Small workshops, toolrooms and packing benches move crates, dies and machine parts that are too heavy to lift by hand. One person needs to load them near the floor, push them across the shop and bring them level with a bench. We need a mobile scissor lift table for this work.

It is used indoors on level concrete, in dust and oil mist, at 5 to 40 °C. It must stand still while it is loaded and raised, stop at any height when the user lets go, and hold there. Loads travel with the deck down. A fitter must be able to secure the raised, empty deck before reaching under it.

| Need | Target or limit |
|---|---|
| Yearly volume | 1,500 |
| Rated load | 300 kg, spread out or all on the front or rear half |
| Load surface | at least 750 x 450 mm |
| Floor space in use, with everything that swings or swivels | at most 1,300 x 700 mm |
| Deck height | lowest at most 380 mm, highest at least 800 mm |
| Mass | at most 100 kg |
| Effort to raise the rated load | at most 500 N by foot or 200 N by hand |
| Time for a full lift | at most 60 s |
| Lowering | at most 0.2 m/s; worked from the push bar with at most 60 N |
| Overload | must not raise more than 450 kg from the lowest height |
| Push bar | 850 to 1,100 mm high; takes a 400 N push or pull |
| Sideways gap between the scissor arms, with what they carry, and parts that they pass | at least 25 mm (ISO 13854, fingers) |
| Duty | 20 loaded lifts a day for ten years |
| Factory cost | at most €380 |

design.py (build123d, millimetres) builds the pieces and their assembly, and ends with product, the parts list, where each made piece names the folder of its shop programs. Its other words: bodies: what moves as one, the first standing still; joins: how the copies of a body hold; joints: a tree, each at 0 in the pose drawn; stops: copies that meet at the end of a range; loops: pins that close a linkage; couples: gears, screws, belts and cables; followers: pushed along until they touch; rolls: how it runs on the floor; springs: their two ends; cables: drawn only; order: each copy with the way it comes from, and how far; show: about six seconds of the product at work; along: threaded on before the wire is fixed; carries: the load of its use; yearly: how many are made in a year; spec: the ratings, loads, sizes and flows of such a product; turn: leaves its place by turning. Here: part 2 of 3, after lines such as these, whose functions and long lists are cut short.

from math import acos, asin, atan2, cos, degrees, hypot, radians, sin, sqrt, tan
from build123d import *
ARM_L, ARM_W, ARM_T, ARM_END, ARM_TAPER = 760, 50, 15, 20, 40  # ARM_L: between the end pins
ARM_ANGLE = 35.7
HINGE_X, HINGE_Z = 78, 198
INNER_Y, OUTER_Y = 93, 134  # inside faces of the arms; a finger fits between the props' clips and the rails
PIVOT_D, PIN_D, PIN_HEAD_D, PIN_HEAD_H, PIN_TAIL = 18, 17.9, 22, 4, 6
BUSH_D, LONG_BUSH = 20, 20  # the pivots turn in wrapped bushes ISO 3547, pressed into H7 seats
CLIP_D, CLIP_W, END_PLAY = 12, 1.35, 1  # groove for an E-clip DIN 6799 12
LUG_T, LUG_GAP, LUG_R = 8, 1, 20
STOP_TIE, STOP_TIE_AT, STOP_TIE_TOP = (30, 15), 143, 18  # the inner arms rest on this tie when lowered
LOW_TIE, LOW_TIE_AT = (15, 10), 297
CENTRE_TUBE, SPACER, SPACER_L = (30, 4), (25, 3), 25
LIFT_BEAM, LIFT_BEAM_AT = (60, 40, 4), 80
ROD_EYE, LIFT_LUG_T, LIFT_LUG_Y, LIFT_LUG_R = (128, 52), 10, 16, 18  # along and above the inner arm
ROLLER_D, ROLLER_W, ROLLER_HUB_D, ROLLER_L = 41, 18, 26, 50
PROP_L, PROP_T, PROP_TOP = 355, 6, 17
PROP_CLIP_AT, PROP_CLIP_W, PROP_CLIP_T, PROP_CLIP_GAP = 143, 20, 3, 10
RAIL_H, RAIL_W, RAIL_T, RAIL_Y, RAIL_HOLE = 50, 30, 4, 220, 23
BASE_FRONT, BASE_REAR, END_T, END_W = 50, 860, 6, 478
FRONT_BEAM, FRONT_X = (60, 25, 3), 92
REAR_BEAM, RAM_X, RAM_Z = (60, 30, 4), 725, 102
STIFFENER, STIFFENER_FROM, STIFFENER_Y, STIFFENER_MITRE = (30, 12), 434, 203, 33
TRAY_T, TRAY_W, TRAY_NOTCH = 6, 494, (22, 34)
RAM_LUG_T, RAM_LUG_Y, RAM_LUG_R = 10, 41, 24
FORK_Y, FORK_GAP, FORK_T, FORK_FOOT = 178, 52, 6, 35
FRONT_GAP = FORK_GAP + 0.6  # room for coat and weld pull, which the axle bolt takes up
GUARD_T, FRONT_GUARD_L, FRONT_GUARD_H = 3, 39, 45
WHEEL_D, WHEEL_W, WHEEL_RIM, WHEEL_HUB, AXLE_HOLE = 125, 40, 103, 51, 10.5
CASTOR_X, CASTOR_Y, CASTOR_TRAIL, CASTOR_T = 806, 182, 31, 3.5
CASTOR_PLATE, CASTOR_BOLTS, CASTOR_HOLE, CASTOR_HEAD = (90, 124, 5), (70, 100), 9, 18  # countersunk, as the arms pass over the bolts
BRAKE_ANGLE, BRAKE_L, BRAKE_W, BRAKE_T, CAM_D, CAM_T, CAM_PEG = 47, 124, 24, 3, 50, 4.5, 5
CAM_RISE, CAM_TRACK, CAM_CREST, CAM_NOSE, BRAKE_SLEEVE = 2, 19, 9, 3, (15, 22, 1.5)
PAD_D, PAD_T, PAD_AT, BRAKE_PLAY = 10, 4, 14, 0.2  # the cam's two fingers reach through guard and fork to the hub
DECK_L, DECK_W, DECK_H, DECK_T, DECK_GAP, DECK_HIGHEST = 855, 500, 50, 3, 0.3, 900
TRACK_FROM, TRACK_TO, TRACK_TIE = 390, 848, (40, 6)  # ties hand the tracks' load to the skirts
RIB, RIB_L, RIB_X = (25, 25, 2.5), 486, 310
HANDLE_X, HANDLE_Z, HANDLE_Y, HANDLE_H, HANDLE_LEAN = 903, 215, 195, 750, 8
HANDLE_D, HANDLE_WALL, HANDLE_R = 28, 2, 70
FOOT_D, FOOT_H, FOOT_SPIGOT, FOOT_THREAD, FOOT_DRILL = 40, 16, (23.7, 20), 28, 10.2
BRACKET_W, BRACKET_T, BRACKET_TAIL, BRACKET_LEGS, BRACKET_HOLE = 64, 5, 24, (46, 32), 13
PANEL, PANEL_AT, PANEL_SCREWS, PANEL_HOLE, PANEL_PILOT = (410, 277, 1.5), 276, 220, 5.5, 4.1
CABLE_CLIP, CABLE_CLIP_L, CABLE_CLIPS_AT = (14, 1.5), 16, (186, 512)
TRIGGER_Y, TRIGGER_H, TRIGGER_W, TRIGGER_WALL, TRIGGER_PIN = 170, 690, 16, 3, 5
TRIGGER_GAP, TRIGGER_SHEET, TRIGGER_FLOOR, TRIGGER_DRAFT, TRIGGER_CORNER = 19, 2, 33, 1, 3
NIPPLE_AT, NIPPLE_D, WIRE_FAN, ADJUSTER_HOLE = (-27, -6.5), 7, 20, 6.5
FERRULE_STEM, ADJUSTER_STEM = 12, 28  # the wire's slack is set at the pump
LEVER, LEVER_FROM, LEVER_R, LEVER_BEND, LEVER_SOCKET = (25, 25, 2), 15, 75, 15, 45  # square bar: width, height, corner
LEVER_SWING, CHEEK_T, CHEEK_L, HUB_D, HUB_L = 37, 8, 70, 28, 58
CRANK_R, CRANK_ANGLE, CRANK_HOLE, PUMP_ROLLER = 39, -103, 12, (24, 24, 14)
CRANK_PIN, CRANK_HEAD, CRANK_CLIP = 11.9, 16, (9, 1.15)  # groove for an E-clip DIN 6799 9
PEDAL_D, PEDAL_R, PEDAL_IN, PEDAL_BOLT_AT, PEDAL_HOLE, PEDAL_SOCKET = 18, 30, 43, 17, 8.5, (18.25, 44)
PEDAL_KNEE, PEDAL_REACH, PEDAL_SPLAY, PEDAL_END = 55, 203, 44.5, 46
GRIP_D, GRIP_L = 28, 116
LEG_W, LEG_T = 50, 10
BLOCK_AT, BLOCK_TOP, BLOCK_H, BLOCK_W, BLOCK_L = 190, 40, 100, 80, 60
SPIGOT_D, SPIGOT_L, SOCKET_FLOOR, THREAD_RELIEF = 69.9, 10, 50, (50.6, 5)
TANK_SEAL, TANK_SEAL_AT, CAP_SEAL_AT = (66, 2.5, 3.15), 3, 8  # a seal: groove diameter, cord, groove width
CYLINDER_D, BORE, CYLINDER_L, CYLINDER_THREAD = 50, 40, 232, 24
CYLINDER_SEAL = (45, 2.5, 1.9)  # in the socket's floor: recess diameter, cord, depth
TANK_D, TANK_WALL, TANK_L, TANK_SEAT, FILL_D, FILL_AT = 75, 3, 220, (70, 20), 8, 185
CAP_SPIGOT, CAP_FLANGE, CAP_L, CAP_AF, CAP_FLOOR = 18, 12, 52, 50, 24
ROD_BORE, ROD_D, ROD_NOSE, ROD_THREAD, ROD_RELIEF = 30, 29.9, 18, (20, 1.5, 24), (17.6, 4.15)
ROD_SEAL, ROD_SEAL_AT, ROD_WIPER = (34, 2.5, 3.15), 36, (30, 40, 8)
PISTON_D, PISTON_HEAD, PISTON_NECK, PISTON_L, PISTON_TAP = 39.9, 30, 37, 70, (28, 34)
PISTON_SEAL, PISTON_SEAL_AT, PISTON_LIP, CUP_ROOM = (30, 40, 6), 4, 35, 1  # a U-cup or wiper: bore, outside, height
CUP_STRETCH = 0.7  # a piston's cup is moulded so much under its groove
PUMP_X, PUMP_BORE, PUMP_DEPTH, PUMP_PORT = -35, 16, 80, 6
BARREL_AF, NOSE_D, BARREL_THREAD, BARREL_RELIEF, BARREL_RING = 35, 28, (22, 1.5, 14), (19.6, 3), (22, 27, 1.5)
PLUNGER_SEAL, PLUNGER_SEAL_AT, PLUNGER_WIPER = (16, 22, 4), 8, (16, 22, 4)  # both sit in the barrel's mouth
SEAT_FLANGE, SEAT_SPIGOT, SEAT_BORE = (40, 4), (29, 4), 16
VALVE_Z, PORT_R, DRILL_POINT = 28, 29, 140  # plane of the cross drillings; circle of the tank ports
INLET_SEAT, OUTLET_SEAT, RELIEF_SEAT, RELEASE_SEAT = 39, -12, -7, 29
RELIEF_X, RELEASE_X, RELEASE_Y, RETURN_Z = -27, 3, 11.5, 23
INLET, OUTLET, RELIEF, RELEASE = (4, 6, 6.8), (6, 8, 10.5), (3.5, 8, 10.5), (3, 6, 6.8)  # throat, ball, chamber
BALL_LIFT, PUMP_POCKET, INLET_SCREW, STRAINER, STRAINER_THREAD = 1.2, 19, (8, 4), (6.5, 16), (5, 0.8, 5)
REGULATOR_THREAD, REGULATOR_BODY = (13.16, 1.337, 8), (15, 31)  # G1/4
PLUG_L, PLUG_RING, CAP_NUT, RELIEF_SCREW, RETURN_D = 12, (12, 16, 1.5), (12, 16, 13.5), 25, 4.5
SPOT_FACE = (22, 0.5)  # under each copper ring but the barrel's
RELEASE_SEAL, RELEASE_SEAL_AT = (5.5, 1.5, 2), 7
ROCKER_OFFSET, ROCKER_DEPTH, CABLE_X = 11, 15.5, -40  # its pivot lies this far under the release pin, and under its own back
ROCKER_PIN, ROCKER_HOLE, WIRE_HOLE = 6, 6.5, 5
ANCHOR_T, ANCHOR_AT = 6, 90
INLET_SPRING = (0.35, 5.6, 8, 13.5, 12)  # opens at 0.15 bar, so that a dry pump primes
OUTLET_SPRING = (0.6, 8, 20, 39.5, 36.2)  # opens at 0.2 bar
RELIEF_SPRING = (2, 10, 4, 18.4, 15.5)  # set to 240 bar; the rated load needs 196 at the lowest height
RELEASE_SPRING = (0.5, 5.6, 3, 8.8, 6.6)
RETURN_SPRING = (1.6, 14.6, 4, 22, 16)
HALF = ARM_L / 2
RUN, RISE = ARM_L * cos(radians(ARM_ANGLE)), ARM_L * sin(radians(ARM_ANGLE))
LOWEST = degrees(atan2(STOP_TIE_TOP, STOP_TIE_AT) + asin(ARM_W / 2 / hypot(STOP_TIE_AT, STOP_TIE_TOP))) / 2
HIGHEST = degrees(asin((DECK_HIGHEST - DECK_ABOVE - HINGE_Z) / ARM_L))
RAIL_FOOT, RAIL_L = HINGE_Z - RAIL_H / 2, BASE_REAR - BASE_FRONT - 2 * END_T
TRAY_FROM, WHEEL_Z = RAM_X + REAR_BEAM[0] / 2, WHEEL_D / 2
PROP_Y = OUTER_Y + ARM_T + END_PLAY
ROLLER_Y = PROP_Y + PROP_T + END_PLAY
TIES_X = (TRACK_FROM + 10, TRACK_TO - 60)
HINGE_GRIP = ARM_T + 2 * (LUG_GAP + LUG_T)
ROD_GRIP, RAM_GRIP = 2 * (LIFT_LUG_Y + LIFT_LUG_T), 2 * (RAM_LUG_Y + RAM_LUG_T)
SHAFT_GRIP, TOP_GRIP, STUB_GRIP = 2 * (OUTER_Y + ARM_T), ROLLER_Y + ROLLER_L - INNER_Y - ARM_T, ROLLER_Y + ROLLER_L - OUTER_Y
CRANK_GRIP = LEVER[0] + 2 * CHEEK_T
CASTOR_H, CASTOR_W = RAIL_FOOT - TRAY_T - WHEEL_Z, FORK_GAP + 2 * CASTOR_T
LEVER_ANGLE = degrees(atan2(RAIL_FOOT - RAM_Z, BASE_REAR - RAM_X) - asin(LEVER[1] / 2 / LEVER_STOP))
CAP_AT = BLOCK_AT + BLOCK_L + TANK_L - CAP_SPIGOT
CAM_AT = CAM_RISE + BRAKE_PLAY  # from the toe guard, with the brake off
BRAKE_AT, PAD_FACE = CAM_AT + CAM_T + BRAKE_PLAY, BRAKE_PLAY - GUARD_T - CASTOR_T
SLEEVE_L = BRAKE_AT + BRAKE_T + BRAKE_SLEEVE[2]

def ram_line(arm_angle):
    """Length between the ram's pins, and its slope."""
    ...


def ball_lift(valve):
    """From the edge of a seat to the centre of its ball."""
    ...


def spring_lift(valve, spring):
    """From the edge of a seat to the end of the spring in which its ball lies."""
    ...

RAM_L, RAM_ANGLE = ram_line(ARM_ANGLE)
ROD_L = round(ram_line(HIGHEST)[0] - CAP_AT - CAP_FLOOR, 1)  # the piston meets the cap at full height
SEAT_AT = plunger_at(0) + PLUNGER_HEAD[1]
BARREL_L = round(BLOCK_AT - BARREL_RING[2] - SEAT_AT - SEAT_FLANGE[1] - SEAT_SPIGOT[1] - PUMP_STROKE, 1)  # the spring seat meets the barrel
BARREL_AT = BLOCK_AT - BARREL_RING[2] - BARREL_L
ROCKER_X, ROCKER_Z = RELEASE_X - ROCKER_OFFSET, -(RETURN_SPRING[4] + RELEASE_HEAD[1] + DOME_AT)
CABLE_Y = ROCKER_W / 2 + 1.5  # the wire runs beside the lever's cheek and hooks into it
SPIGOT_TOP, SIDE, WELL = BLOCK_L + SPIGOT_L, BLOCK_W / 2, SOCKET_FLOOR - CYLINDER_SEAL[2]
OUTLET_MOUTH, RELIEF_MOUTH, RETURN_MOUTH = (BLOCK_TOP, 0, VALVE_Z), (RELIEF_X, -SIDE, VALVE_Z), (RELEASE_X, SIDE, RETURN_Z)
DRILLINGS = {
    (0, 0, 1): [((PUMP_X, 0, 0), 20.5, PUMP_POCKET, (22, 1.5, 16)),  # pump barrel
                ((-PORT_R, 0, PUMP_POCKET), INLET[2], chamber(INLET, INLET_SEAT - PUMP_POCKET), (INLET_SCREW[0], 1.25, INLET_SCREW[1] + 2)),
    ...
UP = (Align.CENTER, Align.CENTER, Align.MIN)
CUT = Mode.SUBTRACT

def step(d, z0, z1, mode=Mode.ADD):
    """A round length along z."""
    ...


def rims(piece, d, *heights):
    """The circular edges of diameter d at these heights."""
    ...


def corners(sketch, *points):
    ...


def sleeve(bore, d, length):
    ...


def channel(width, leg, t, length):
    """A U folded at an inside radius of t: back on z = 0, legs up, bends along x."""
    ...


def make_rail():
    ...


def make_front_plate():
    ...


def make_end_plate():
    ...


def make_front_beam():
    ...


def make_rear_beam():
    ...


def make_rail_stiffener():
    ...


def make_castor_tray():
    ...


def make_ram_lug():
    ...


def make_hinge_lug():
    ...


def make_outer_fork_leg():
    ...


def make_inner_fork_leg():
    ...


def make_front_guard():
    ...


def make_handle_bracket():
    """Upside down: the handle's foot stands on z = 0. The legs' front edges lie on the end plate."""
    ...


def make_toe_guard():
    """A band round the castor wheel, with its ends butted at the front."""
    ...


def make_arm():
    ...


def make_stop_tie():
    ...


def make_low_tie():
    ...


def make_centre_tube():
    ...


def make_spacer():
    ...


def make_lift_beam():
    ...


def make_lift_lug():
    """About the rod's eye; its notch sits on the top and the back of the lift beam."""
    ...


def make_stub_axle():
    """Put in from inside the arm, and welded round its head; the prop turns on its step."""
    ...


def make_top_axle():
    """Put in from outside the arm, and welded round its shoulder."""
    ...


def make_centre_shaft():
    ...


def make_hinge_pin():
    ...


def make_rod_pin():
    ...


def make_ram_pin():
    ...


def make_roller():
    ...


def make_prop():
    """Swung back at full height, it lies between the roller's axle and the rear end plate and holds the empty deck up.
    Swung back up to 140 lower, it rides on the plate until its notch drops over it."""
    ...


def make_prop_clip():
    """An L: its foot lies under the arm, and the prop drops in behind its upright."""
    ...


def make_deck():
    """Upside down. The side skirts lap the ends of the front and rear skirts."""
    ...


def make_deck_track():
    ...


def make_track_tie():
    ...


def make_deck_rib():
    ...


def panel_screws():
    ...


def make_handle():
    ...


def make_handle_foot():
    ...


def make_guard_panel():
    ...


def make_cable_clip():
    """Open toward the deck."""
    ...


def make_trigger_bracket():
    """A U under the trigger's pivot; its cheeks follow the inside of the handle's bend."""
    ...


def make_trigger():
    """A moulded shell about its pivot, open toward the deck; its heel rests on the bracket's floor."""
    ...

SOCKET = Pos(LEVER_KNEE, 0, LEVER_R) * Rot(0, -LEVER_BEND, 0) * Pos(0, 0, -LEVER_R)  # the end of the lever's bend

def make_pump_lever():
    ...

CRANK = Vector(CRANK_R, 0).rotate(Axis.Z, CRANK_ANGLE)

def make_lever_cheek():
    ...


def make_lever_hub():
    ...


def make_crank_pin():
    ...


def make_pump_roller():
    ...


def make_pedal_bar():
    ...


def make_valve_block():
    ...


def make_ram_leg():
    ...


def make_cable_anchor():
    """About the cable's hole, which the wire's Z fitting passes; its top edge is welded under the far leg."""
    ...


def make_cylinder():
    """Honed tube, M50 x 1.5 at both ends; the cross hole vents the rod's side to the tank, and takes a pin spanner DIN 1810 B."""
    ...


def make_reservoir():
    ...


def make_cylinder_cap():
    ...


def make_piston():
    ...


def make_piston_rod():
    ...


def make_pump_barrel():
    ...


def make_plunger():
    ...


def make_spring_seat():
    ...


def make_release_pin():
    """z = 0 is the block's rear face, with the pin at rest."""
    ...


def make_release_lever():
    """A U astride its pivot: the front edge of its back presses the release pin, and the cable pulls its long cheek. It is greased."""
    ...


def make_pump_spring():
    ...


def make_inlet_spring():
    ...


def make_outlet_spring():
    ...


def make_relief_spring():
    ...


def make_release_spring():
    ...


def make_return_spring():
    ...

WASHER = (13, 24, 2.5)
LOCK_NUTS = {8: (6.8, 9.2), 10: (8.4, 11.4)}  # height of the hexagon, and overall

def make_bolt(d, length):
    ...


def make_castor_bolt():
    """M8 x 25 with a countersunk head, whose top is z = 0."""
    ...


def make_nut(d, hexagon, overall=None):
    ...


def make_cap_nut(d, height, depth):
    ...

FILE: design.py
def make_set_screw(d, length):
    with BuildPart() as screw:
        step(d, -length, 0)
        with BuildSketch():
            RegularPolygon(d / 4, 6, major_radius=False)
        extrude(amount=-d / 3, mode=CUT)
    return screw.part


def make_hollow_screw(d, length):
    with BuildPart() as screw:
        step(d, 0, length)
        with BuildSketch():
            RegularPolygon(d / 4, 6, major_radius=False)
        extrude(amount=length, mode=CUT)
    return screw.part

def make_flow_regulator():
    (d, length), (thread_d, _, thread_l) = REGULATOR_BODY, REGULATOR_THREAD
    with BuildPart() as cartridge:
        with Locations((0, 0, length)):
            add(make_set_screw(d, length))
        step(thread_d, -thread_l, 0)
        step(3, -thread_l, 0, CUT)
        step(3, 2, length, CUT)
        Hole(0.45 / 2)
    return cartridge.part


def make_strainer():
    (d, length), (thread_d, _, stem) = STRAINER, STRAINER_THREAD
    with BuildPart() as thimble:
        step(d, 0, length)
        step(thread_d, -stem, 0)
        Hole(3.2 / 2)
        step(d - 1, 1, length, CUT)  # its gauze is left out
    return thimble.part


def make_u_cup(bore, d, height):
    """Heel on z = 0; the lips are drawn as free, spread past both faces that they seal."""
    r0, r1, lip = bore / 2, d / 2, height / 8
    with BuildPart() as cup:
        with BuildSketch(Plane.XZ):
            Polygon((r0, 0), (r1, 0), (r1, height / 2), (r1 + lip / 2, height - lip), (r1 - lip, height), ((r0 + r1) / 2, height / 2),
                    (r0 + lip, height), (r0 - lip / 2, height - lip), (r0, height / 2), align=None)
        revolve(axis=Axis.Z)
    return cup.part


def make_wiper(bore, d, height):
    """Case on z = 0; the lip is drawn as free."""
    r0, r1, case = bore / 2, d / 2, 0.7 * height
    with BuildPart() as wiper:
        with BuildSketch(Plane.XZ):
            Polygon((r0 + 0.5, 0), (r1, 0), (r1, case), (r0 + 1.5, case), (r0 + 0.6, height), (r0 - 0.2, height), (r0 + 0.5, case / 2), align=None)
        revolve(axis=Axis.Z)
    return wiper.part


def make_screw_plug():
    with BuildPart() as plug:
        step(12, -PLUG_L, 0)
        step(17, 0, 3)
        with BuildSketch(Plane.XY.offset(3)):
            RegularPolygon(13 / 2, 6, major_radius=False)
        extrude(amount=6)
    return plug.part


def make_panel_screw():
    with BuildPart() as screw:
        step(9.1, 0, 4)
        fillet(rims(screw, 9.1, 4), 2)
        step(4.8, -13, 0)
    return screw.part


def make_e_clip(bore, d, t):
    with BuildPart() as clip:
        add(sleeve(bore, d, t))
        Box(d, 0.85 * bore, 5, align=(Align.MIN, Align.CENTER, Align.CENTER), mode=CUT)
    return clip.part


def make_o_ring(bore, cord):
    with BuildPart() as ring:
        Torus((bore + cord) / 2, cord / 2)
    return ring.part


def make_ball(d):
    with BuildPart() as ball:
        Sphere(d / 2)
    return ball.part


def make_pin(d, length):
    with BuildPart() as pin:
        step(d, 0, length)
        chamfer(rims(pin, d, 0, length), d / 10)
    return pin.part


def make_fill_plug():
    with BuildPart() as plug:
        step(14, 0, 3)
        step(FILL_D + 0.6, -TANK_WALL - 0.4, 0)
        with Locations((0, 0, -TANK_WALL - 3.4)):
            Cone(FILL_D / 2 - 0.5, FILL_D / 2 + 1, 3, align=UP)  # barb
    return plug.part


def make_sheath_end(stem):
    """M6 stem up from z = 0, rubber boot below."""
    with BuildPart() as adjuster:
        step(6, 0, stem)
        step(14, -22, 0)
        with Locations((0, 0, -42)):
            Cone(4, 7, 20, align=UP)
        Hole(1.25)
    return adjuster.part


def make_pedal_grip():
    with BuildPart() as grip:
        step(GRIP_D, -4, GRIP_L - 4)
        fillet(rims(grip, GRIP_D, -4), 5)
        with Locations((0, 0, 4)), PolarLocations(GRIP_D / 2, 12):
            Cylinder(1, GRIP_L - 14, align=UP, mode=CUT)
        step(PEDAL_D - 1, 0, GRIP_L, CUT)
    return grip.part


def make_tread():
    with BuildPart() as tread:
        Cylinder(WHEEL_D / 2, WHEEL_W)
        fillet(tread.edges().filter_by(GeomType.CIRCLE), 8)
        Hole(WHEEL_RIM / 2)
    return tread.part


def make_wheel_centre():
    with BuildPart() as centre:
        Cylinder(WHEEL_RIM / 2, WHEEL_W)
        step(WHEEL_RIM - 12, 4, WHEEL_W, CUT)
        with PolarLocations(0, 3):
            Box(WHEEL_RIM - 8, 4, WHEEL_W - 12)
        step(40, 0, WHEEL_HUB / 2)
        split(bisect_by=Plane.XY)
        mirror(about=Plane.XY)
        Hole(8.05)
    return centre.part


def make_wheel_bush():
    return sleeve(10.2, 16, FORK_GAP)


def make_castor_plate():
    with BuildPart() as plate:
        with BuildSketch():
            RectangleRounded(*CASTOR_PLATE[:2], 10)
            with GridLocations(*CASTOR_BOLTS, 2, 2):
                Circle(CASTOR_HOLE / 2, mode=CUT)
        extrude(amount=-CASTOR_PLATE[2])
        step(66, -14, 0)  # ball race
        step(16, -26, -14)  # king pin
        step(24, -29, -26)
    return plate.part


def make_castor_fork():
    crown, axle, (lip_x, lip_z) = -22, (CASTOR_TRAIL, -CASTOR_H), (44, -38)
    with BuildPart() as fork:
        with Locations(Pos(0, 0, crown) * Rot(180, 0, 0)):
            add(channel(CASTOR_W, CASTOR_H, CASTOR_T, 120))
        with BuildSketch(Plane.XZ):  # the crown is turned down behind the swivel
            Polygon((30, crown - 1), (lip_x - 4, lip_z), (lip_x + 8, lip_z), (lip_x + 8, crown - 1), align=None)
        extrude(amount=FORK_GAP / 2, both=True)
        with BuildSketch(Plane.XZ) as outline:
            points = [(-34, crown), (-31, -52), (axle[0] - 20, axle[1] - 23), (axle[0] + 16, axle[1] - 23), (axle[0] + 4, -62), (lip_x, lip_z), (34, crown)]
            Polygon(*points, align=None)
            fillet(corners(outline, *points[1:4]), 12)
            with Locations(axle):
                Circle(AXLE_HOLE / 2, mode=CUT)
        extrude(amount=CASTOR_W, both=True, mode=Mode.INTERSECT)
        with Locations(Plane.XZ * Pos(*axle)), GridLocations(0, 2 * PAD_AT, 1, 2):
            Cylinder(AXLE_HOLE / 2, CASTOR_W, align=UP, mode=CUT)  # for the brake's fingers
        step(64, crown - 1, -14.2)
        step(16.2, -30, 0, CUT)
    return fork.part


PEG_R = (BRAKE_W + CAM_PEG) / 2 / cos(radians(BRAKE_ANGLE))


def make_brake_cam():
    """It slides along the axle, kept from turning by its fingers. Off, the pedal's noses lie deep in its two ramps; on, they stand on its flat face."""
    face, off = CAM_AT + CAM_T, CAM_TRACK * sin(radians(BRAKE_ANGLE))
    deep = CAM_RISE * (CAM_TRACK + CAM_CREST) / (off + CAM_CREST)
    with BuildPart() as cam:
        step(CAM_D, CAM_AT, face)
        for s in (-1, 1):
            with BuildSketch(Plane.YZ.offset(s * CAM_CREST)):
                Polygon((-s * CAM_CREST, face), (s * CAM_TRACK, face - deep), (s * CAM_TRACK, face), align=None)
            extrude(amount=CAM_D, dir=(s, 0, 0), mode=CUT)
        with Locations((0, 0, PAD_FACE + PAD_T)), GridLocations(0, 2 * PAD_AT, 1, 2):
            Cylinder(PAD_D / 2, CAM_AT - PAD_FACE - PAD_T, align=UP)
        with Locations((0, -PEG_R, face)):
            Cylinder(CAM_PEG / 2, BRAKE_T + CAM_RISE, align=UP)  # ends the pedal's swing
        Hole(BRAKE_SLEEVE[0] / 2 + 0.1)
    return cam.part


def make_brake_pad():
    with BuildPart() as pad:
        step(PAD_D, 0, PAD_T)
    return pad.part


def make_brake_sleeve():
    """Clamped by the axle nut; its flange takes the pedal's thrust."""
    d, flange, t = BRAKE_SLEEVE
    with BuildPart() as bush:
        step(d, 0, SLEEVE_L)
        step(flange, SLEEVE_L - t, SLEEVE_L)
        Hole(AXLE_HOLE / 2)
    return bush.part


def make_brake_pedal():
    with BuildPart() as pedal:
        with BuildSketch():
            RectangleRounded(BRAKE_L, BRAKE_W, 3)
            Circle(BRAKE_SLEEVE[0] / 2 + 0.1, mode=CUT)
        extrude(amount=BRAKE_T)
        with Locations((0, 0, CAM_NOSE - CAM_RISE - BRAKE_PLAY)), PolarLocations(CAM_TRACK, 2):
            Sphere(CAM_NOSE, arc_size2=0, align=None)
        with Locations((0, (BRAKE_W - BRAKE_T) / 2, 0)), GridLocations(BRAKE_L - 30, 0, 2, 1):
            Box(24, BRAKE_T, 20, align=UP)
    return pedal.part


# Frames of the moving groups
INNER = Pos(HINGE_X + RUN / 2, 0, HINGE_Z + RISE / 2) * Rot(0, -ARM_ANGLE, 0)
OUTER = Pos(HINGE_X + RUN / 2, 0, HINGE_Z + RISE / 2) * Rot(0, ARM_ANGLE, 0)
EYE = INNER * Pos(ROD_EYE[0] - HALF, 0, ROD_EYE[1])
FOOT, LOW_AXLE = Pos(HINGE_X, 0, HINGE_Z), OUTER * Pos(HALF, 0, 0)

HEAD, TOP_AXLE = Pos(HINGE_X, 0, HINGE_Z + RISE), INNER * Pos(HALF, 0, 0)
RAM = Pos(RAM_X, 0, RAM_Z) * Rot(0, RAM_ANGLE - 90, 0)

BLOCK, PUMP = RAM * Pos(0, 0, BLOCK_AT), RAM * Pos(PUMP_X, 0, 0)
PISTON = RAM * Pos(0, 0, RAM_L - ROD_L - PISTON_L)
INLET_AT = BLOCK * Pos(-PORT_R, 0, INLET_SEAT) * Rot(180, 0, 0)  # each seat's z points to its ball
OUTLET_AT = BLOCK * Pos(OUTLET_SEAT, 0, VALVE_Z) * Rot(0, 90, 0)
RELIEF_AT = BLOCK * Pos(RELIEF_X, RELIEF_SEAT, VALVE_Z) * Rot(90, 0, 0)
RELEASE_AT = BLOCK * Pos(RELEASE_X, RELEASE_Y, RELEASE_SEAT)
RELEASE_PIN, ROCKER = BLOCK * Pos(RELEASE_X, RELEASE_Y, 0), BLOCK * Pos(ROCKER_X, 0, ROCKER_Z)
PLUGS = [BLOCK * Pos(mouth) * turn * Pos(0, 0, -SPOT_FACE[1]) for mouth, turn in ((OUTLET_MOUTH, Rot(0, 90, 0)), (RETURN_MOUTH, Rot(-90, 0, 0)))]
RELIEF_CAP = RELIEF_AT * Pos(0, 0, SIDE + RELIEF_SEAT - SPOT_FACE[1])
PEDAL = Pos(RAM_X, 0, RAM_Z) * Rot(0, -LEVER_ANGLE, 0)
CRANK_AT = PEDAL * Pos(CRANK.X, 0, CRANK.Y)
PEDAL_BAR, PEDAL_BOLT = PEDAL * SOCKET * Pos(LEVER_SOCKET, 0, 0), PEDAL * SOCKET * Pos(PEDAL_BOLT_AT, 0, 0)
HANDLE = Pos(HANDLE_X, 0, HANDLE_Z) * Rot(0, HANDLE_LEAN, 0)
TRIGGER = HANDLE * Plane.YZ.location * Pos(TRIGGER_Y, TRIGGER_H, 0)
CLIPS = [HANDLE * Pos(0, HANDLE_Y - (HANDLE_D + CABLE_CLIP[0]) / 2, h) for h in CABLE_CLIPS_AT]
ADJUSTERS = [(TRIGGER * Pos(NIPPLE_AT[0], -TRIGGER_FLOOR - TRIGGER_SHEET, 0) * Rot(-90, 0, 0), TRIGGER_SHEET),
             (RAM * Pos(CABLE_X, CABLE_Y, ANCHOR_AT), ANCHOR_T)]
SIDES = (-1, 1)
HANDLE_SEATS = [HANDLE * Pos(0, s * HANDLE_Y, -BRACKET_T) * Rot(180, 0, 0) for s in SIDES]
CASTORS = [Pos(CASTOR_X, s * CASTOR_Y, RAIL_FOOT - TRAY_T) for s in SIDES]
FRONT_AXLES = [Pos(FRONT_X, s * FORK_Y, WHEEL_Z) * Rot(90, 0, 0) for s in SIDES]
REAR_AXLES = [c * Pos(CASTOR_TRAIL, 0, -CASTOR_H) * Rot(90, 0, 0) for c in CASTORS]
CASTOR_HOLES = [c * hole for c in CASTORS for hole in GridLocations(*CASTOR_BOLTS, 2, 2).locations]
BRAKES = [a * Pos(0, 0, CASTOR_W / 2 + GUARD_T) for a in REAR_AXLES]


def side(y):
    """A plate or tube set upright at y, its thickness or length across the cart."""
    return Pos(0, y, 0) * Rot(90, 0, 0)


def out(s, y):
    """On side s at y from the middle, with z pointing outward."""
    return Pos(0, s * y, 0) * Rot(-90 * s, 0, 0)


def inward(s, y):
    return Pos(0, s * y, 0) * Rot(90 * s, 0, 0)


if __name__ == "__main__":
    rail, stiffener, ram_lug, lug = make_rail(), make_rail_stiffener(), make_ram_lug(), make_hinge_lug()
    outer_leg, inner_leg, front_guard, bracket = make_outer_fork_leg(), make_inner_fork_leg(), make_front_guard(), make_handle_bracket()
    arm, lift_lug, stub, prop, prop_clip = make_arm(), make_lift_lug(), make_stub_axle(), make_prop(), make_prop_clip()
    spacer, roller, hinge_pin, clip, track, rib = make_spacer(), make_roller(), make_hinge_pin(), make_e_clip(CLIP_D, 23, 1.3), make_deck_track(), make_deck_rib()
    foot, cable_clip, cheek, ram_leg, toe_guard = make_handle_foot(), make_cable_clip(), make_lever_cheek(), make_ram_leg(), make_toe_guard()
    tread, centre, bush, castor_plate, castor_fork = make_tread(), make_wheel_centre(), make_wheel_bush(), make_castor_plate(), make_castor_fork()
    cam, brake, pad, brake_sleeve, panel_screw = make_brake_cam(), make_brake_pedal(), make_brake_pad(), make_brake_sleeve(), make_panel_screw()
    top_axle, centre_tube, track_tie = make_top_axle(), make_centre_tube(), make_track_tie()
    short_bush, arm_bush, long_bush = (sleeve(PIVOT_D, BUSH_D, length) for length in (LEG_T, ARM_T, LONG_BUSH))
    nut8, nut10, small_ball, large_ball = make_nut(8, *LOCK_NUTS[8]), make_nut(10, *LOCK_NUTS[10]), make_ball(INLET[1]), make_ball(OUTLET[1])
    lug_y = [(ARM_T + LUG_T) / 2 + LUG_GAP, -(ARM_T + LUG_T) / 2 - LUG_GAP]
    fork_half, deck_under = FRONT_GAP / 2 + FORK_T, HINGE_Z + RISE + RAIL_H / 2
    assembly = Compound(children=[
        *[Pos((BASE_FRONT + BASE_REAR) / 2, 0, HINGE_Z) * inward(s, RAIL_Y) * rail for s in SIDES],  # Rail
        Pos(BASE_FRONT, 0, HINGE_Z) * Plane.YZ.location * make_front_plate(),  # Front plate-1
        Pos(BASE_REAR - END_T, 0, HINGE_Z) * Plane.YZ.location * make_end_plate(),  # End plate-1
        Pos(FRONT_X, 0, RAIL_FOOT - FRONT_BEAM[1] / 2) * side(0) * make_front_beam(),  # Front beam-1
        Pos(RAM_X, 0, RAIL_FOOT - REAR_BEAM[1] / 2) * side(0) * make_rear_beam(),  # Rear beam-1
        *[Pos(TRAY_FROM, s * (STIFFENER_Y + STIFFENER[1] / 2), RAIL_FOOT - STIFFENER[0] / 2) * Rot(0, -90, 0) * stiffener for s in SIDES],  # Rail stiffener
        Pos(TRAY_FROM, 0, RAIL_FOOT - TRAY_T) * make_castor_tray(),  # Castor tray-1
        *[Pos(RAM_X, 0, RAM_Z) * side(s * (RAM_LUG_Y + RAM_LUG_T / 2)) * ram_lug for s in SIDES],  # Ram lug
        *[FOOT * side(s * (INNER_Y + ARM_T / 2 + y)) * lug for s in SIDES for y in lug_y],  # Hinge lug
        *[HEAD * Rot(180, 0, 0) * side(-s * (OUTER_Y + ARM_T / 2 + y)) * lug for s in SIDES for y in lug_y],  # Hinge lug
        *[a * Pos(0, 0, -s * (FRONT_GAP + FORK_T) / 2) * outer_leg for s, a in zip(SIDES, FRONT_AXLES)],  # Outer fork leg
        *[a * Pos(0, 0, s * (FRONT_GAP + FORK_T) / 2) * inner_leg for s, a in zip(SIDES, FRONT_AXLES)],  # Inner fork leg
        *[Pos(FRONT_X - FRONT_BEAM[0] / 2 - FRONT_GUARD_L, s * FORK_Y, FORK_FOOT + FRONT_GUARD_H / 2) * Rot(0, 90, 0) * front_guard for s in SIDES],  # Front guard
        *[HANDLE * Pos(0, s * HANDLE_Y, 0) * Rot(180, 0, 0) * bracket for s in SIDES],  # Handle bracket
        *[a * tread for a in FRONT_AXLES + REAR_AXLES],  # Tread
        *[a * centre for a in FRONT_AXLES + REAR_AXLES],  # Wheel centre
        *[a * Pos(0, 0, -FORK_GAP / 2) * bush for a in FRONT_AXLES + REAR_AXLES],  # Wheel bush
        *[a * Pos(0, 0, fork_half) * make_bolt(10, 80) for a in FRONT_AXLES],  # Front axle bolt
        *[a * Rot(180, 0, 0) * Pos(0, 0, CASTOR_W / 2 + GUARD_T) * make_bolt(10, 90) for a in REAR_AXLES],  # Castor axle bolt
        *[a * Rot(180, 0, 0) * Pos(0, 0, fork_half) * nut10 for a in FRONT_AXLES],  # Axle nut
        *[b * Pos(0, 0, SLEEVE_L) * nut10 for b in BRAKES],  # Axle nut
        *[c * castor_plate for c in CASTORS],  # Castor plate
        *[c * castor_fork for c in CASTORS],  # Castor fork
        *[a * Rot(-90, 0, 0) * toe_guard for a in REAR_AXLES],  # Toe guard
        *[b * cam for b in BRAKES],  # Brake cam
        *[b * Pos(0, s * PAD_AT, PAD_FACE) * pad for b in BRAKES for s in SIDES],  # Brake pad
        *[b * Pos(0, 0, BRAKE_AT) * Rot(0, 0, BRAKE_ANGLE) * brake for b in BRAKES],  # Brake pedal
        *[b * brake_sleeve for b in BRAKES],  # Brake sleeve
        *[h * Pos(0, 0, TRAY_T) * make_castor_bolt() for h in CASTOR_HOLES],  # Castor bolt
        *[h * Pos(0, 0, -CASTOR_PLATE[2]) * Rot(180, 0, 0) * nut8 for h in CASTOR_HOLES],  # Lock nut
        *[INNER * side(s * (INNER_Y + ARM_T / 2)) * arm for s in SIDES],  # Arm
        *[OUTER * side(s * (OUTER_Y + ARM_T / 2)) * arm for s in SIDES],  # Arm
        *[f * side(INNER_Y) * centre_tube for f in (INNER, TOP_AXLE)],  # Centre tube
        INNER * Pos(LIFT_BEAM_AT - HALF, 0, 0) * side(0) * make_lift_beam(),  # Lift beam-1
        *[EYE * side(s * (LIFT_LUG_Y + LIFT_LUG_T / 2)) * lift_lug for s in SIDES],  # Lift lug
        *[TOP_AXLE * out(s, INNER_Y + ARM_T) * top_axle for s in SIDES],  # Top axle
        OUTER * Pos(STOP_TIE_AT + STOP_TIE[0] / 2, 0, STOP_TIE_TOP - STOP_TIE[1] / 2) * side(0) * make_stop_tie(),  # Stop tie-1
        OUTER * Pos(LOW_TIE_AT, 0, (ARM_W - LOW_TIE[1]) / 2) * side(0) * make_low_tie(),  # Low tie-1
        *[LOW_AXLE * out(s, OUTER_Y) * stub for s in SIDES],  # Stub axle
        *[LOW_AXLE * side(s * (PROP_Y + PROP_T / 2)) * prop for s in SIDES],  # Prop
        *[OUTER * Pos(PROP_CLIP_AT, s * OUTER_Y, -ARM_W / 2 - PROP_CLIP_T) * Rot(0, 0, 90 - 90 * s) * prop_clip for s in SIDES],  # Prop clip
        *[INNER * out(s, (INNER_Y + ARM_T + OUTER_Y - SPACER_L) / 2) * spacer for s in SIDES],  # Spacer
        *[f * out(s, ROLLER_Y) * roller for f in (LOW_AXLE, TOP_AXLE) for s in SIDES],  # Roller
        *[f * inward(s, ROLLER_Y + ROLLER_L) * long_bush for f in (LOW_AXLE, TOP_AXLE) for s in SIDES],  # Long bush
        EYE * side(LONG_BUSH / 2) * long_bush,  # Long bush
        *[f * out(s, y) * arm_bush for f, y in ((FOOT, INNER_Y), (INNER, INNER_Y), (OUTER, OUTER_Y), (HEAD, OUTER_Y)) for s in SIDES],  # Pivot bush
        *[PEDAL * inward(s, HUB_L / 2) * arm_bush for s in SIDES],  # Pivot bush
        *[RAM * inward(s, SIDE) * short_bush for s in SIDES],  # Short bush
        INNER * side(0) * make_centre_shaft(),  # Centre shaft-1
        *[FOOT * inward(s, INNER_Y + (ARM_T + HINGE_GRIP) / 2) * hinge_pin for s in SIDES],  # Hinge pin
        *[HEAD * out(s, OUTER_Y + (ARM_T - HINGE_GRIP) / 2) * hinge_pin for s in SIDES],  # Hinge pin
        EYE * inward(-1, ROD_GRIP / 2) * make_rod_pin(),  # Rod pin-1
        Pos(RAM_X, 0, RAM_Z) * inward(-1, RAM_GRIP / 2) * make_ram_pin(),  # Ram pin-1
        *[f * out(s, ROLLER_Y + ROLLER_L + END_PLAY) * clip for f in (LOW_AXLE, TOP_AXLE) for s in SIDES],  # E-clip
        *[INNER * out(s, SHAFT_GRIP / 2 + END_PLAY) * clip for s in SIDES],  # E-clip
        *[FOOT * Rot(0, 180, 0) * inward(s, INNER_Y + (ARM_T - HINGE_GRIP) / 2 - END_PLAY) * clip for s in SIDES],  # E-clip
        *[HEAD * Rot(0, -90, 0) * out(s, OUTER_Y + (ARM_T + HINGE_GRIP) / 2 + END_PLAY) * clip for s in SIDES],  # E-clip
        *[f * Rot(0, a, 0) * out(1, grip / 2 + END_PLAY) * clip for f, a, grip in ((EYE, 90, ROD_GRIP), (Pos(RAM_X, 0, RAM_Z), -90, RAM_GRIP))],  # E-clip
        Pos(DECK_L / 2, 0, deck_under + DECK_T) * Rot(180, 0, 0) * make_deck(),  # Deck-1
        *[Pos((TRACK_FROM + TRACK_TO) / 2, 0, HINGE_Z + RISE) * inward(s, RAIL_Y) * track for s in SIDES],  # Deck track
        *[Pos(x, 0, HINGE_Z + RISE) * out(s, RAIL_Y) * Rot(0, 0, 90) * track_tie for s in SIDES for x in TIES_X],  # Track tie
        *[Pos(x, 0, deck_under - RIB[1] / 2) * side(0) * rib for x in (BASE_FRONT + END_T - RIB[0] / 2, RIB_X)],  # Deck rib
        HANDLE * make_handle(),  # Handle-1
        *[HANDLE * Pos(0, s * HANDLE_Y, 0) * foot for s in SIDES],  # Handle foot
        *[seat * sleeve(*WASHER) for seat in HANDLE_SEATS],  # Handle washer
        *[seat * Pos(0, 0, WASHER[2]) * make_bolt(12, 25) for seat in HANDLE_SEATS],  # Handle bolt, thread lock
        HANDLE * Pos(-HANDLE_D / 2 - PANEL[2], 0, PANEL_AT) * Plane.YZ.location * make_guard_panel(),  # Guard panel-1
        *[HANDLE * Pos(-HANDLE_D / 2 - PANEL[2], y, h) * Rot(0, -90, 0) * panel_screw for y, h in panel_screws()],  # Panel screw
        *[c * Pos(0, 0, -CABLE_CLIP_L / 2) * Rot(0, 0, 180) * cable_clip for c in CLIPS],  # Cable clip
        TRIGGER * Pos(0, -TRIGGER_FLOOR - TRIGGER_SHEET, 0) * Rot(-90, 0, 0) * make_trigger_bracket(),  # Trigger bracket-1
        TRIGGER * Pos(0, 0, -TRIGGER_W / 2) * make_trigger(),  # Trigger-1
        TRIGGER * Pos(0, 0, -12) * make_pin(TRIGGER_PIN, 24),  # Trigger pin-1
        TRIGGER * Pos(*NIPPLE_AT, -5) * make_pin(NIPPLE_D, 10),  # Cable nipple-1
        ADJUSTERS[0][0] * Pos(0, 0, -5.2) * make_sheath_end(FERRULE_STEM),  # Sheath ferrule-1
        ADJUSTERS[1][0] * Pos(0, 0, -5.2) * make_sheath_end(ADJUSTER_STEM),  # Cable adjuster-1
        *[a * Pos(0, 0, -5.2) * make_nut(6, 5.2) for a, t in ADJUSTERS],  # Adjuster nut
        *[a * Pos(0, 0, t) * make_nut(6, 3) for a, t in ADJUSTERS],  # Adjuster lock nut
        PEDAL * make_pump_lever(),  # Pump lever-1
        *[PEDAL * side(s * (LEVER[0] + CHEEK_T) / 2) * cheek for s in SIDES],  # Lever cheek
        PEDAL * side(HUB_L / 2) * make_lever_hub(),  # Lever hub-1
        CRANK_AT * side(PUMP_ROLLER[1] / 2) * make_pump_roller(),  # Pump roller-1
        CRANK_AT * side(LONG_BUSH / 2) * sleeve(CRANK_HOLE, PUMP_ROLLER[2], LONG_BUSH),  # Crank bush-1
        CRANK_AT * inward(-1, CRANK_GRIP / 2) * make_crank_pin(),  # Crank pin-1

        CRANK_AT * out(1, CRANK_GRIP / 2 + END_PLAY) * make_e_clip(CRANK_CLIP[0], 18.5, 1.1),  # Crank clip-1
        PEDAL_BAR * make_pedal_bar(),  # Pedal bar-1

        PEDAL_BAR * Pos(PEDAL_REACH, 0, 0) * inward(-1, PEDAL_END) * make_pedal_grip(),  # Pedal grip-1
        PEDAL_BOLT * out(-1, LEVER[0] / 2) * make_bolt(8, 16),  # Pedal bolt, thread lock-1
        BLOCK * make_valve_block(),  # Valve block-1
        *[RAM * side(s * (SIDE - LEG_T / 2)) * ram_leg for s in SIDES],  # Ram leg
        ADJUSTERS[1][0] * make_cable_anchor(),  # Cable anchor-1
        BLOCK * Pos(0, 0, WELL + CYLINDER_SEAL[2] / 2) * make_o_ring(BORE, CYLINDER_SEAL[1]),  # Cylinder seal-1
        BLOCK * Pos(0, 0, SOCKET_FLOOR) * make_cylinder(),  # Cylinder-1
        BLOCK * Pos(0, 0, BLOCK_L) * make_reservoir(),  # Reservoir-1
        BLOCK * Pos(TANK_D / 2, 0, BLOCK_L + FILL_AT) * Rot(0, 90, 0) * make_fill_plug(),  # Fill plug-1
        RAM * Pos(0, 0, CAP_AT) * make_cylinder_cap(),  # Cylinder cap-1
        *[RAM * Pos(0, 0, z + TANK_SEAL[2] / 2) * make_o_ring(*TANK_SEAL[:2]) for z in (BLOCK_AT + BLOCK_L + TANK_SEAL_AT, CAP_AT + CAP_SEAL_AT)],  # Tank seal
        RAM * Pos(0, 0, CAP_AT + ROD_SEAL_AT + ROD_SEAL[2] / 2) * make_o_ring(ROD_SEAL[0] - 2 * ROD_SEAL[1], ROD_SEAL[1]),  # Rod seal-1
        RAM * Pos(0, 0, CAP_AT + CAP_L - ROD_WIPER[2]) * make_wiper(*ROD_WIPER),  # Rod wiper-1
        PISTON * make_piston(),  # Piston-1
        PISTON * Pos(0, 0, PISTON_SEAL_AT + PISTON_SEAL[2] + CUP_ROOM) * Rot(180, 0, 0) * make_u_cup(PISTON_SEAL[0] - CUP_STRETCH, *PISTON_SEAL[1:]),  # Piston seal-1
        PISTON * Pos(0, 0, PISTON_L) * make_piston_rod(),  # Piston rod-1
        PUMP * Pos(0, 0, BARREL_AT) * make_pump_barrel(),  # Pump barrel-1
        PUMP * Pos(0, 0, BARREL_AT + BARREL_L) * sleeve(*BARREL_RING),  # Barrel ring-1
        PUMP * Pos(0, 0, SEAT_AT) * make_plunger(),  # Plunger-1
        PUMP * Pos(0, 0, BARREL_AT + PLUNGER_SEAL_AT) * make_u_cup(*PLUNGER_SEAL),  # Plunger seal-1
        PUMP * Pos(0, 0, BARREL_AT + PLUNGER_WIPER[2]) * Rot(180, 0, 0) * make_wiper(*PLUNGER_WIPER),  # Plunger wiper-1
        PUMP * Pos(0, 0, SEAT_AT) * make_spring_seat(),  # Spring seat-1
        PUMP * Pos(0, 0, SEAT_AT + SEAT_FLANGE[1]) * make_pump_spring(),  # Pump spring-1
        *[seat * Pos(0, 0, ball_lift(v)) * small_ball for seat, v in ((INLET_AT, INLET), (RELEASE_AT, RELEASE))],  # Small ball
        *[seat * Pos(0, 0, ball_lift(v)) * large_ball for seat, v in ((OUTLET_AT, OUTLET), (RELIEF_AT, RELIEF))],  # Large ball
        INLET_AT * Pos(0, 0, spring_lift(INLET, INLET_SPRING)) * make_inlet_spring(),  # Inlet spring-1
        OUTLET_AT * Pos(0, 0, spring_lift(OUTLET, OUTLET_SPRING)) * make_outlet_spring(),  # Outlet spring-1
        RELIEF_AT * Pos(0, 0, spring_lift(RELIEF, RELIEF_SPRING)) * make_relief_spring(),  # Relief spring-1
        RELEASE_AT * Pos(0, 0, spring_lift(RELEASE, RELEASE_SPRING)) * make_release_spring(),  # Release spring-1
        RELIEF_AT * Pos(0, 0, spring_lift(RELIEF, RELIEF_SPRING) + RELIEF_SPRING[4] + RELIEF_SCREW) * make_set_screw(12, RELIEF_SCREW),  # Relief screw-1
        RELIEF_CAP * Pos(0, 0, PLUG_RING[2]) * make_cap_nut(*CAP_NUT),  # Cap nut-1
        BLOCK * Pos(RELEASE_X, RELEASE_Y, WELL) * make_flow_regulator(),  # Restrictor-1
        BLOCK * Pos(-PORT_R, 0, PUMP_POCKET) * make_hollow_screw(*INLET_SCREW),  # Inlet screw-1
        BLOCK * Pos(-PORT_R, 0, SPIGOT_TOP) * make_strainer(),  # Strainer-1
        *[p * Pos(0, 0, PLUG_RING[2]) * make_screw_plug() for p in PLUGS],  # Screw plug
        *[p * sleeve(*PLUG_RING) for p in (*PLUGS, RELIEF_CAP)],  # Plug ring
        RELEASE_PIN * make_release_pin(),  # Release pin-1
        RELEASE_PIN * Pos(0, 0, RELEASE_SEAL_AT + RELEASE_SEAL[2] / 2) * make_o_ring(*RELEASE_SEAL[:2]),  # Release seal-1
        RELEASE_PIN * Pos(0, 0, -RETURN_SPRING[4]) * make_return_spring(),  # Return spring-1
        ROCKER * Pos(ROCKER_DEPTH, 0, 0) * Rot(0, -90, 0) * make_release_lever(),  # Release lever-1
        ROCKER * side(SIDE) * make_pin(ROCKER_PIN, BLOCK_W),  # Rocker pin-1
    ])


def at(frame, *point):
    return list((frame * Pos(*point)).position)


def way(frame, *direction):
    return list((frame * Pos(*direction)).position - frame.position)


def copies(name, first, last=None):
    return [f"{name}-{n}" for n in (range(first, last + 1) if last else range(1, first + 1))]


def one(*names):
    return [f"{name}-1" for name in names]


def made(material, finish, *names, **more):
    return {n: {"folder": n.lower().replace(" ", "_"), "material": material, "finish": finish, **more} for n in names}


def thread(male, d, pitch, start, end, axis=(0, 0, 1), origin=(0, 0, 0)):
    return {"male": male, "d": d, "pitch": pitch, "from": list(Vector(origin) + Vector(axis) * start), "to": list(Vector(origin) + Vector(axis) * end)}


def bought(name, finish, material="steel", **more):
    return {"bought": name, "finish": finish, "material": material, **more}


def welds(first, *others):
    return [[first, other, "weld"] for other in others]


def presses(seat, *others):
    return [[other, seat, "press"] for other in others]


def put(names, direction=None, travel=60, **more):
    names = [names] if isinstance(names, str) else names
    return {"put": names, **({"from": list(direction), "travel": travel} if direction else {}), **more}


def hinge(name, on, moves, frame, axis=(0, 1, 0), **more):
    return {"name": name, "type": "hinge", "on": on, "moves": moves, "at": at(frame, 0, 0, 0), "axis": list(axis), **more}


def slide(name, frame, travel, **more):
    return {"name": name, "type": "slide", "on": "cylinder", "moves": name, "at": at(frame, 0, 0, 0), "axis": way(frame, 0, 0, 1), "range": travel, **more}


def valve_spring(name, seat, valve, spring):
    z = spring_lift(valve, spring)
    return {"copy": f"{name} spring-1", "from": [f"{name.lower()} ball", at(seat, 0, 0, z)], "to": ["cylinder", at(seat, 0, 0, z + spring[4])]}


def flow(bar, start, end, valve, opening):
    return {"of": "hydraulic oil", "bar": bar, "in": start, "out": end, "open": {valve: opening}, "shut": {valve: 0}}


def clipped(n, direction):
    return put(f"E-clip-{n}", direction, 25)


def roller_on(n, outward, frame):
    return [{"group": f"roller {n}", "steps": [put(f"Roller-{n}"), put(f"Long bush-{n}", outward)]}, put(f"@roller {n}", outward), clipped(n, way(frame, *FORE))]


# Folded sheet in S355 is of the cold-forming grade, S355MC; pins and shafts in 42CrMo4 come from quenched and tempered bar
S235, S355, FREE, ALLOY = "mild steel S235", "structural steel S355", "free-cutting steel 11SMnPb30", "alloy steel 42CrMo4"
BLUE, BLACK, ZINC = "#0d6bc8 paint", "black paint", "zinc steel"
WHEEL = "wheel 125 x 40, polyurethane on a nylon centre, 10 bore, 200 kg"
CASTOR, BRAKE = "swivel castor fork for a 125 wheel, 200 kg", "side cam brake for a 125 castor"
X, Y, Z, FORE, NEAR, DOWN = (1, 0, 0), (0, 1, 0), (0, 0, 1), (-1, 0, 0), (0, -1, 0), (0, 0, -1)
AHEAD, BEHIND, ABOVE = way(RAM, *Z), way(RAM, *DOWN), way(RAM, *X)
PAIR = ((1, "near", NEAR, Y), (2, "far", Y, NEAR))  # a side's copy number, its name, outward, inward
LIFT = [LOWEST - ARM_ANGLE, HIGHEST - ARM_ANGLE]
RAM_TILT = [ram_line(a)[1] - RAM_ANGLE for a in (LOWEST, *range(10, 60), HIGHEST)]
PROP_SWING = 180 - HIGHEST + degrees(asin((RAIL_H / 2 - PROP_TOP) / (PROP_L - 8)))  # until it lies on the castor tray
IN_CYLINDER, IN_TANK, IN_PUMP = at(BLOCK, 0, 0, SPIGOT_TOP), at(BLOCK, -PORT_R, 0, SPIGOT_TOP + 25), at(PUMP, 0, 0, BLOCK_AT - 20)
SHEATH = [["base", at(ADJUSTERS[0][0], 0, 0, -47), way(HANDLE, *DOWN)], *[["base", at(c, 0, 0, 0), way(HANDLE, *DOWN)] for c in CLIPS[::-1]],
          ["base", [942, 180, 275], [0.1, 0, -1]], ["base", [935, 125, 195], [-0.4, -1, -0.4]], ["base", [860, 45, 158], [-1, -0.4, -0.3]],
          ["base", [775, 28, 112], [-1, 0, -0.9]], ["base", [715, CABLE_Y, 72], FORE], ["cylinder", at(ADJUSTERS[1][0], 0, 0, -47), AHEAD]]

product = {
    "name": "Mobile hydraulic scissor lift table, 300 kg",
    "yearly": 1500,
    "pieces": {
        **made(S235, BLUE, "Track tie", "Outer fork leg", "Inner fork leg", "Front guard", "Deck", "Deck track", "Deck rib", "Pump lever"),
        **made(S355, BLUE, "Rail", "Front plate", "End plate", "Front beam", "Rear beam", "Rail stiffener", "Castor tray", "Ram lug", "Hinge lug", "Prop",
               "Lever cheek", "Lever hub", "Handle bracket"),
        **made("steel DC01", BLUE, "Guard panel"),
        **made(S355, BLACK, "Arm", "Lift beam", "Lift lug", "Stop tie", "Stub axle", "Top axle", "Ram leg"),
        **made(S235, BLACK, "Low tie", "Centre tube", "Prop clip", "Cable anchor", "Reservoir"),
        **made(S235, "blackened steel", "Spacer"),
        **made(S355, "blackened steel", "Release lever"),
        **made(ALLOY, "blackened steel", "Centre shaft", "Hinge pin", "Rod pin", "Ram pin", "Crank pin", "Pump roller"),
        **made(ALLOY, "chrome", "Plunger"),
        **made("steel C45", ZINC, "Roller"),
        **made(FREE, "blackened steel", "Spring seat"),
        **made("stainless steel 420", "stainless steel", "Release pin"),
        **made(S235, ZINC, "Toe guard"),
        **made(S235, "chrome", "Cable clip"),
        **made(S355, "chrome", "Handle", "Trigger bracket"),
        **made(ALLOY, "chrome", "Pedal bar", threads=[thread(False, 8, 1.25, -PEDAL_D / 2, PEDAL_D / 2, Y, (PEDAL_BOLT_AT - LEVER_SOCKET, 0, 0))]),
        **made(S235, "chrome", "Handle foot", threads=[thread(False, 12, 1.75, 0, FOOT_THREAD)]),
        **made("PA6-GF30", "black plastic", "Trigger"),
        **made("spring steel", "blackened steel", "Pump spring", "Return spring"),
        **made("spring steel", "steel", "Inlet spring", "Outlet spring", "Relief spring", "Release spring"),
        **made(S355, BLACK, "Valve block", threads=[
            thread(False, CYLINDER_D, 1.5, SPIGOT_TOP, SOCKET_FLOOR + THREAD_RELIEF[1]),
            *[thread(False, *tap[:2], 0, tap[2], axis, place) for axis, holes in DRILLINGS.items() for place, _, _, tap in holes if tap]]),
        **made(S355, "steel", "Cylinder", threads=[thread(True, CYLINDER_D, 1.5, 0, CYLINDER_THREAD),
                                                   thread(True, CYLINDER_D, 1.5, CYLINDER_L, CYLINDER_L - CYLINDER_THREAD)]),
        **made("ductile iron", BLACK, "Cylinder cap", threads=[thread(False, CYLINDER_D, 1.5, 0, CAP_FLOOR - THREAD_RELIEF[1])]),
        **made("ductile iron", "cast iron", "Piston", threads=[thread(False, *ROD_THREAD[:2], PISTON_L, PISTON_L - PISTON_TAP[0])]),
        **made("steel C45", "chrome", "Piston rod", threads=[thread(True, *ROD_THREAD[:2], -ROD_THREAD[2], -ROD_RELIEF[1])]),
        **made("steel C45", "blackened steel", "Pump barrel",
               threads=[thread(True, *BARREL_THREAD[:2], BARREL_L + BARREL_THREAD[2], BARREL_L + BARREL_RING[2] + BARREL_RELIEF[1])]),
        "Tread": bought(WHEEL, "#b5202a plastic", "polyurethane"),
        "Wheel centre": bought(WHEEL, "black plastic", "PA6"),
        "Wheel bush": bought(WHEEL, ZINC),
        "Castor plate": bought(CASTOR, ZINC), "Castor fork": bought(CASTOR, ZINC),
        "Brake cam": bought(BRAKE, ZINC), "Brake pedal": bought(BRAKE, ZINC), "Brake sleeve": bought(BRAKE, ZINC),
        "Brake pad": bought(BRAKE, "black rubber", "rubber NBR"),
        **{name: bought(f"wrapped plain bush ISO 3547 {size}, PTFE lined", "bronze", "steel-backed bronze") for name, size in {
            "Short bush": "18x20x10", "Pivot bush": "18x20x15", "Long bush": "18x20x20", "Crank bush": "12x14x20"}.items()},
        "Piston seal": bought("U-cup 30x40x6, polyurethane, 350 bar", "blue plastic", "TPU"),
        "Plunger seal": bought("U-cup 16x22x4, polyurethane, 350 bar", "blue plastic", "TPU"),
        "Rod wiper": bought("metal-cased wiper 30x40x5/8, NBR", "black rubber", "rubber NBR"),
        "Plunger wiper": bought("metal-cased wiper 16x22x3/4, NBR", "black rubber", "rubber NBR"),
        "Strainer": bought("screw-in thimble strainer M5, 100 mesh", "brass", "brass", threads=[thread(True, *STRAINER_THREAD[:2], 0, -STRAINER_THREAD[2])]),
        "Inlet screw": bought("hollow lock screw M8x4, thread lock", "blackened steel", threads=[thread(True, INLET_SCREW[0], 1.25, 0, INLET_SCREW[1])]),
        "Cable nipple": bought("barrel nipple 7 x 10 of the release cable", ZINC),
        "Sheath ferrule": bought("M6 sheath ferrule with boot", "black rubber", threads=[thread(True, 6, 1, 0, FERRULE_STEM)]),
        "Cable adjuster": bought("M6 cable adjuster with boot", "black rubber", threads=[thread(True, 6, 1, 0, ADJUSTER_STEM)]),
        "Pedal grip": bought("ribbed grip for an 18 bar", "black rubber", "rubber"),
        "Fill plug": bought("push-in breather plug 8, NBR", "black rubber", "rubber NBR"),
        "Trigger pin": bought("spring pin ISO 8752 5x24", ZINC, "spring steel"),
        "Rocker pin": bought("spring pin ISO 8752 6x80", "blackened steel", "spring steel"),
        "Barrel ring": bought("sealing ring DIN 7603 22x27x1.5", "copper", "copper"),
        "Plug ring": bought("sealing ring DIN 7603 12x16x1.5", "copper", "copper"),
        "Screw plug": bought("screw plug DIN 910 M12x1.5", ZINC, threads=[thread(True, 12, 1.5, 0, -PLUG_L)]),
        "Castor bolt": bought("countersunk socket screw ISO 10642 M8x25", ZINC, threads=[thread(True, 8, 1.25, -6, -25)]),
        "Relief screw": bought("set screw DIN 913 M12x1.5 x 25", "blackened steel", threads=[thread(True, 12, 1.5, 0, -RELIEF_SCREW)]),
        "Cap nut": bought("cap nut DIN 917 M12x1.5", ZINC, threads=[thread(False, 12, 1.5, 0, CAP_NUT[2])]),
        "Restrictor": bought("screw-in lowering valve G1/4, pressure compensated, 1.5 l/min, 250 bar, thread lock", "steel",
                             threads=[thread(True, *REGULATOR_THREAD[:2], 0, -REGULATOR_THREAD[2])]),
        "Adjuster nut": {"bought": "ISO4032 M6", "finish": "copper"},
        **{name: {"bought": size} for name, size in {  # the O-rings are of NBR, 90 Shore A
            "Front axle bolt": "ISO4017 M10x80", "Castor axle bolt": "ISO4017 M10x90", "Axle nut": "ISO7040 M10",
            "Pedal bolt, thread lock": "ISO4017 M8x16", "Lock nut": "ISO7040 M8",
            "Handle bolt, thread lock": "ISO4017 M12x25", "Handle washer": "ISO7089 M12",
            "Panel screw": "TAPPING 4.8x13", "Adjuster lock nut": "ISO4035 M6", "E-clip": "DIN6799 12", "Crank clip": "DIN6799 9",
            "Small ball": "BALL 6", "Large ball": "BALL 8", "Tank seal": "ORING 66x2.5", "Rod seal": "ORING 29x2.5",
            "Cylinder seal": "ORING 40x2.5", "Release seal": "ORING 5.5x1.5"}.items()},
    },
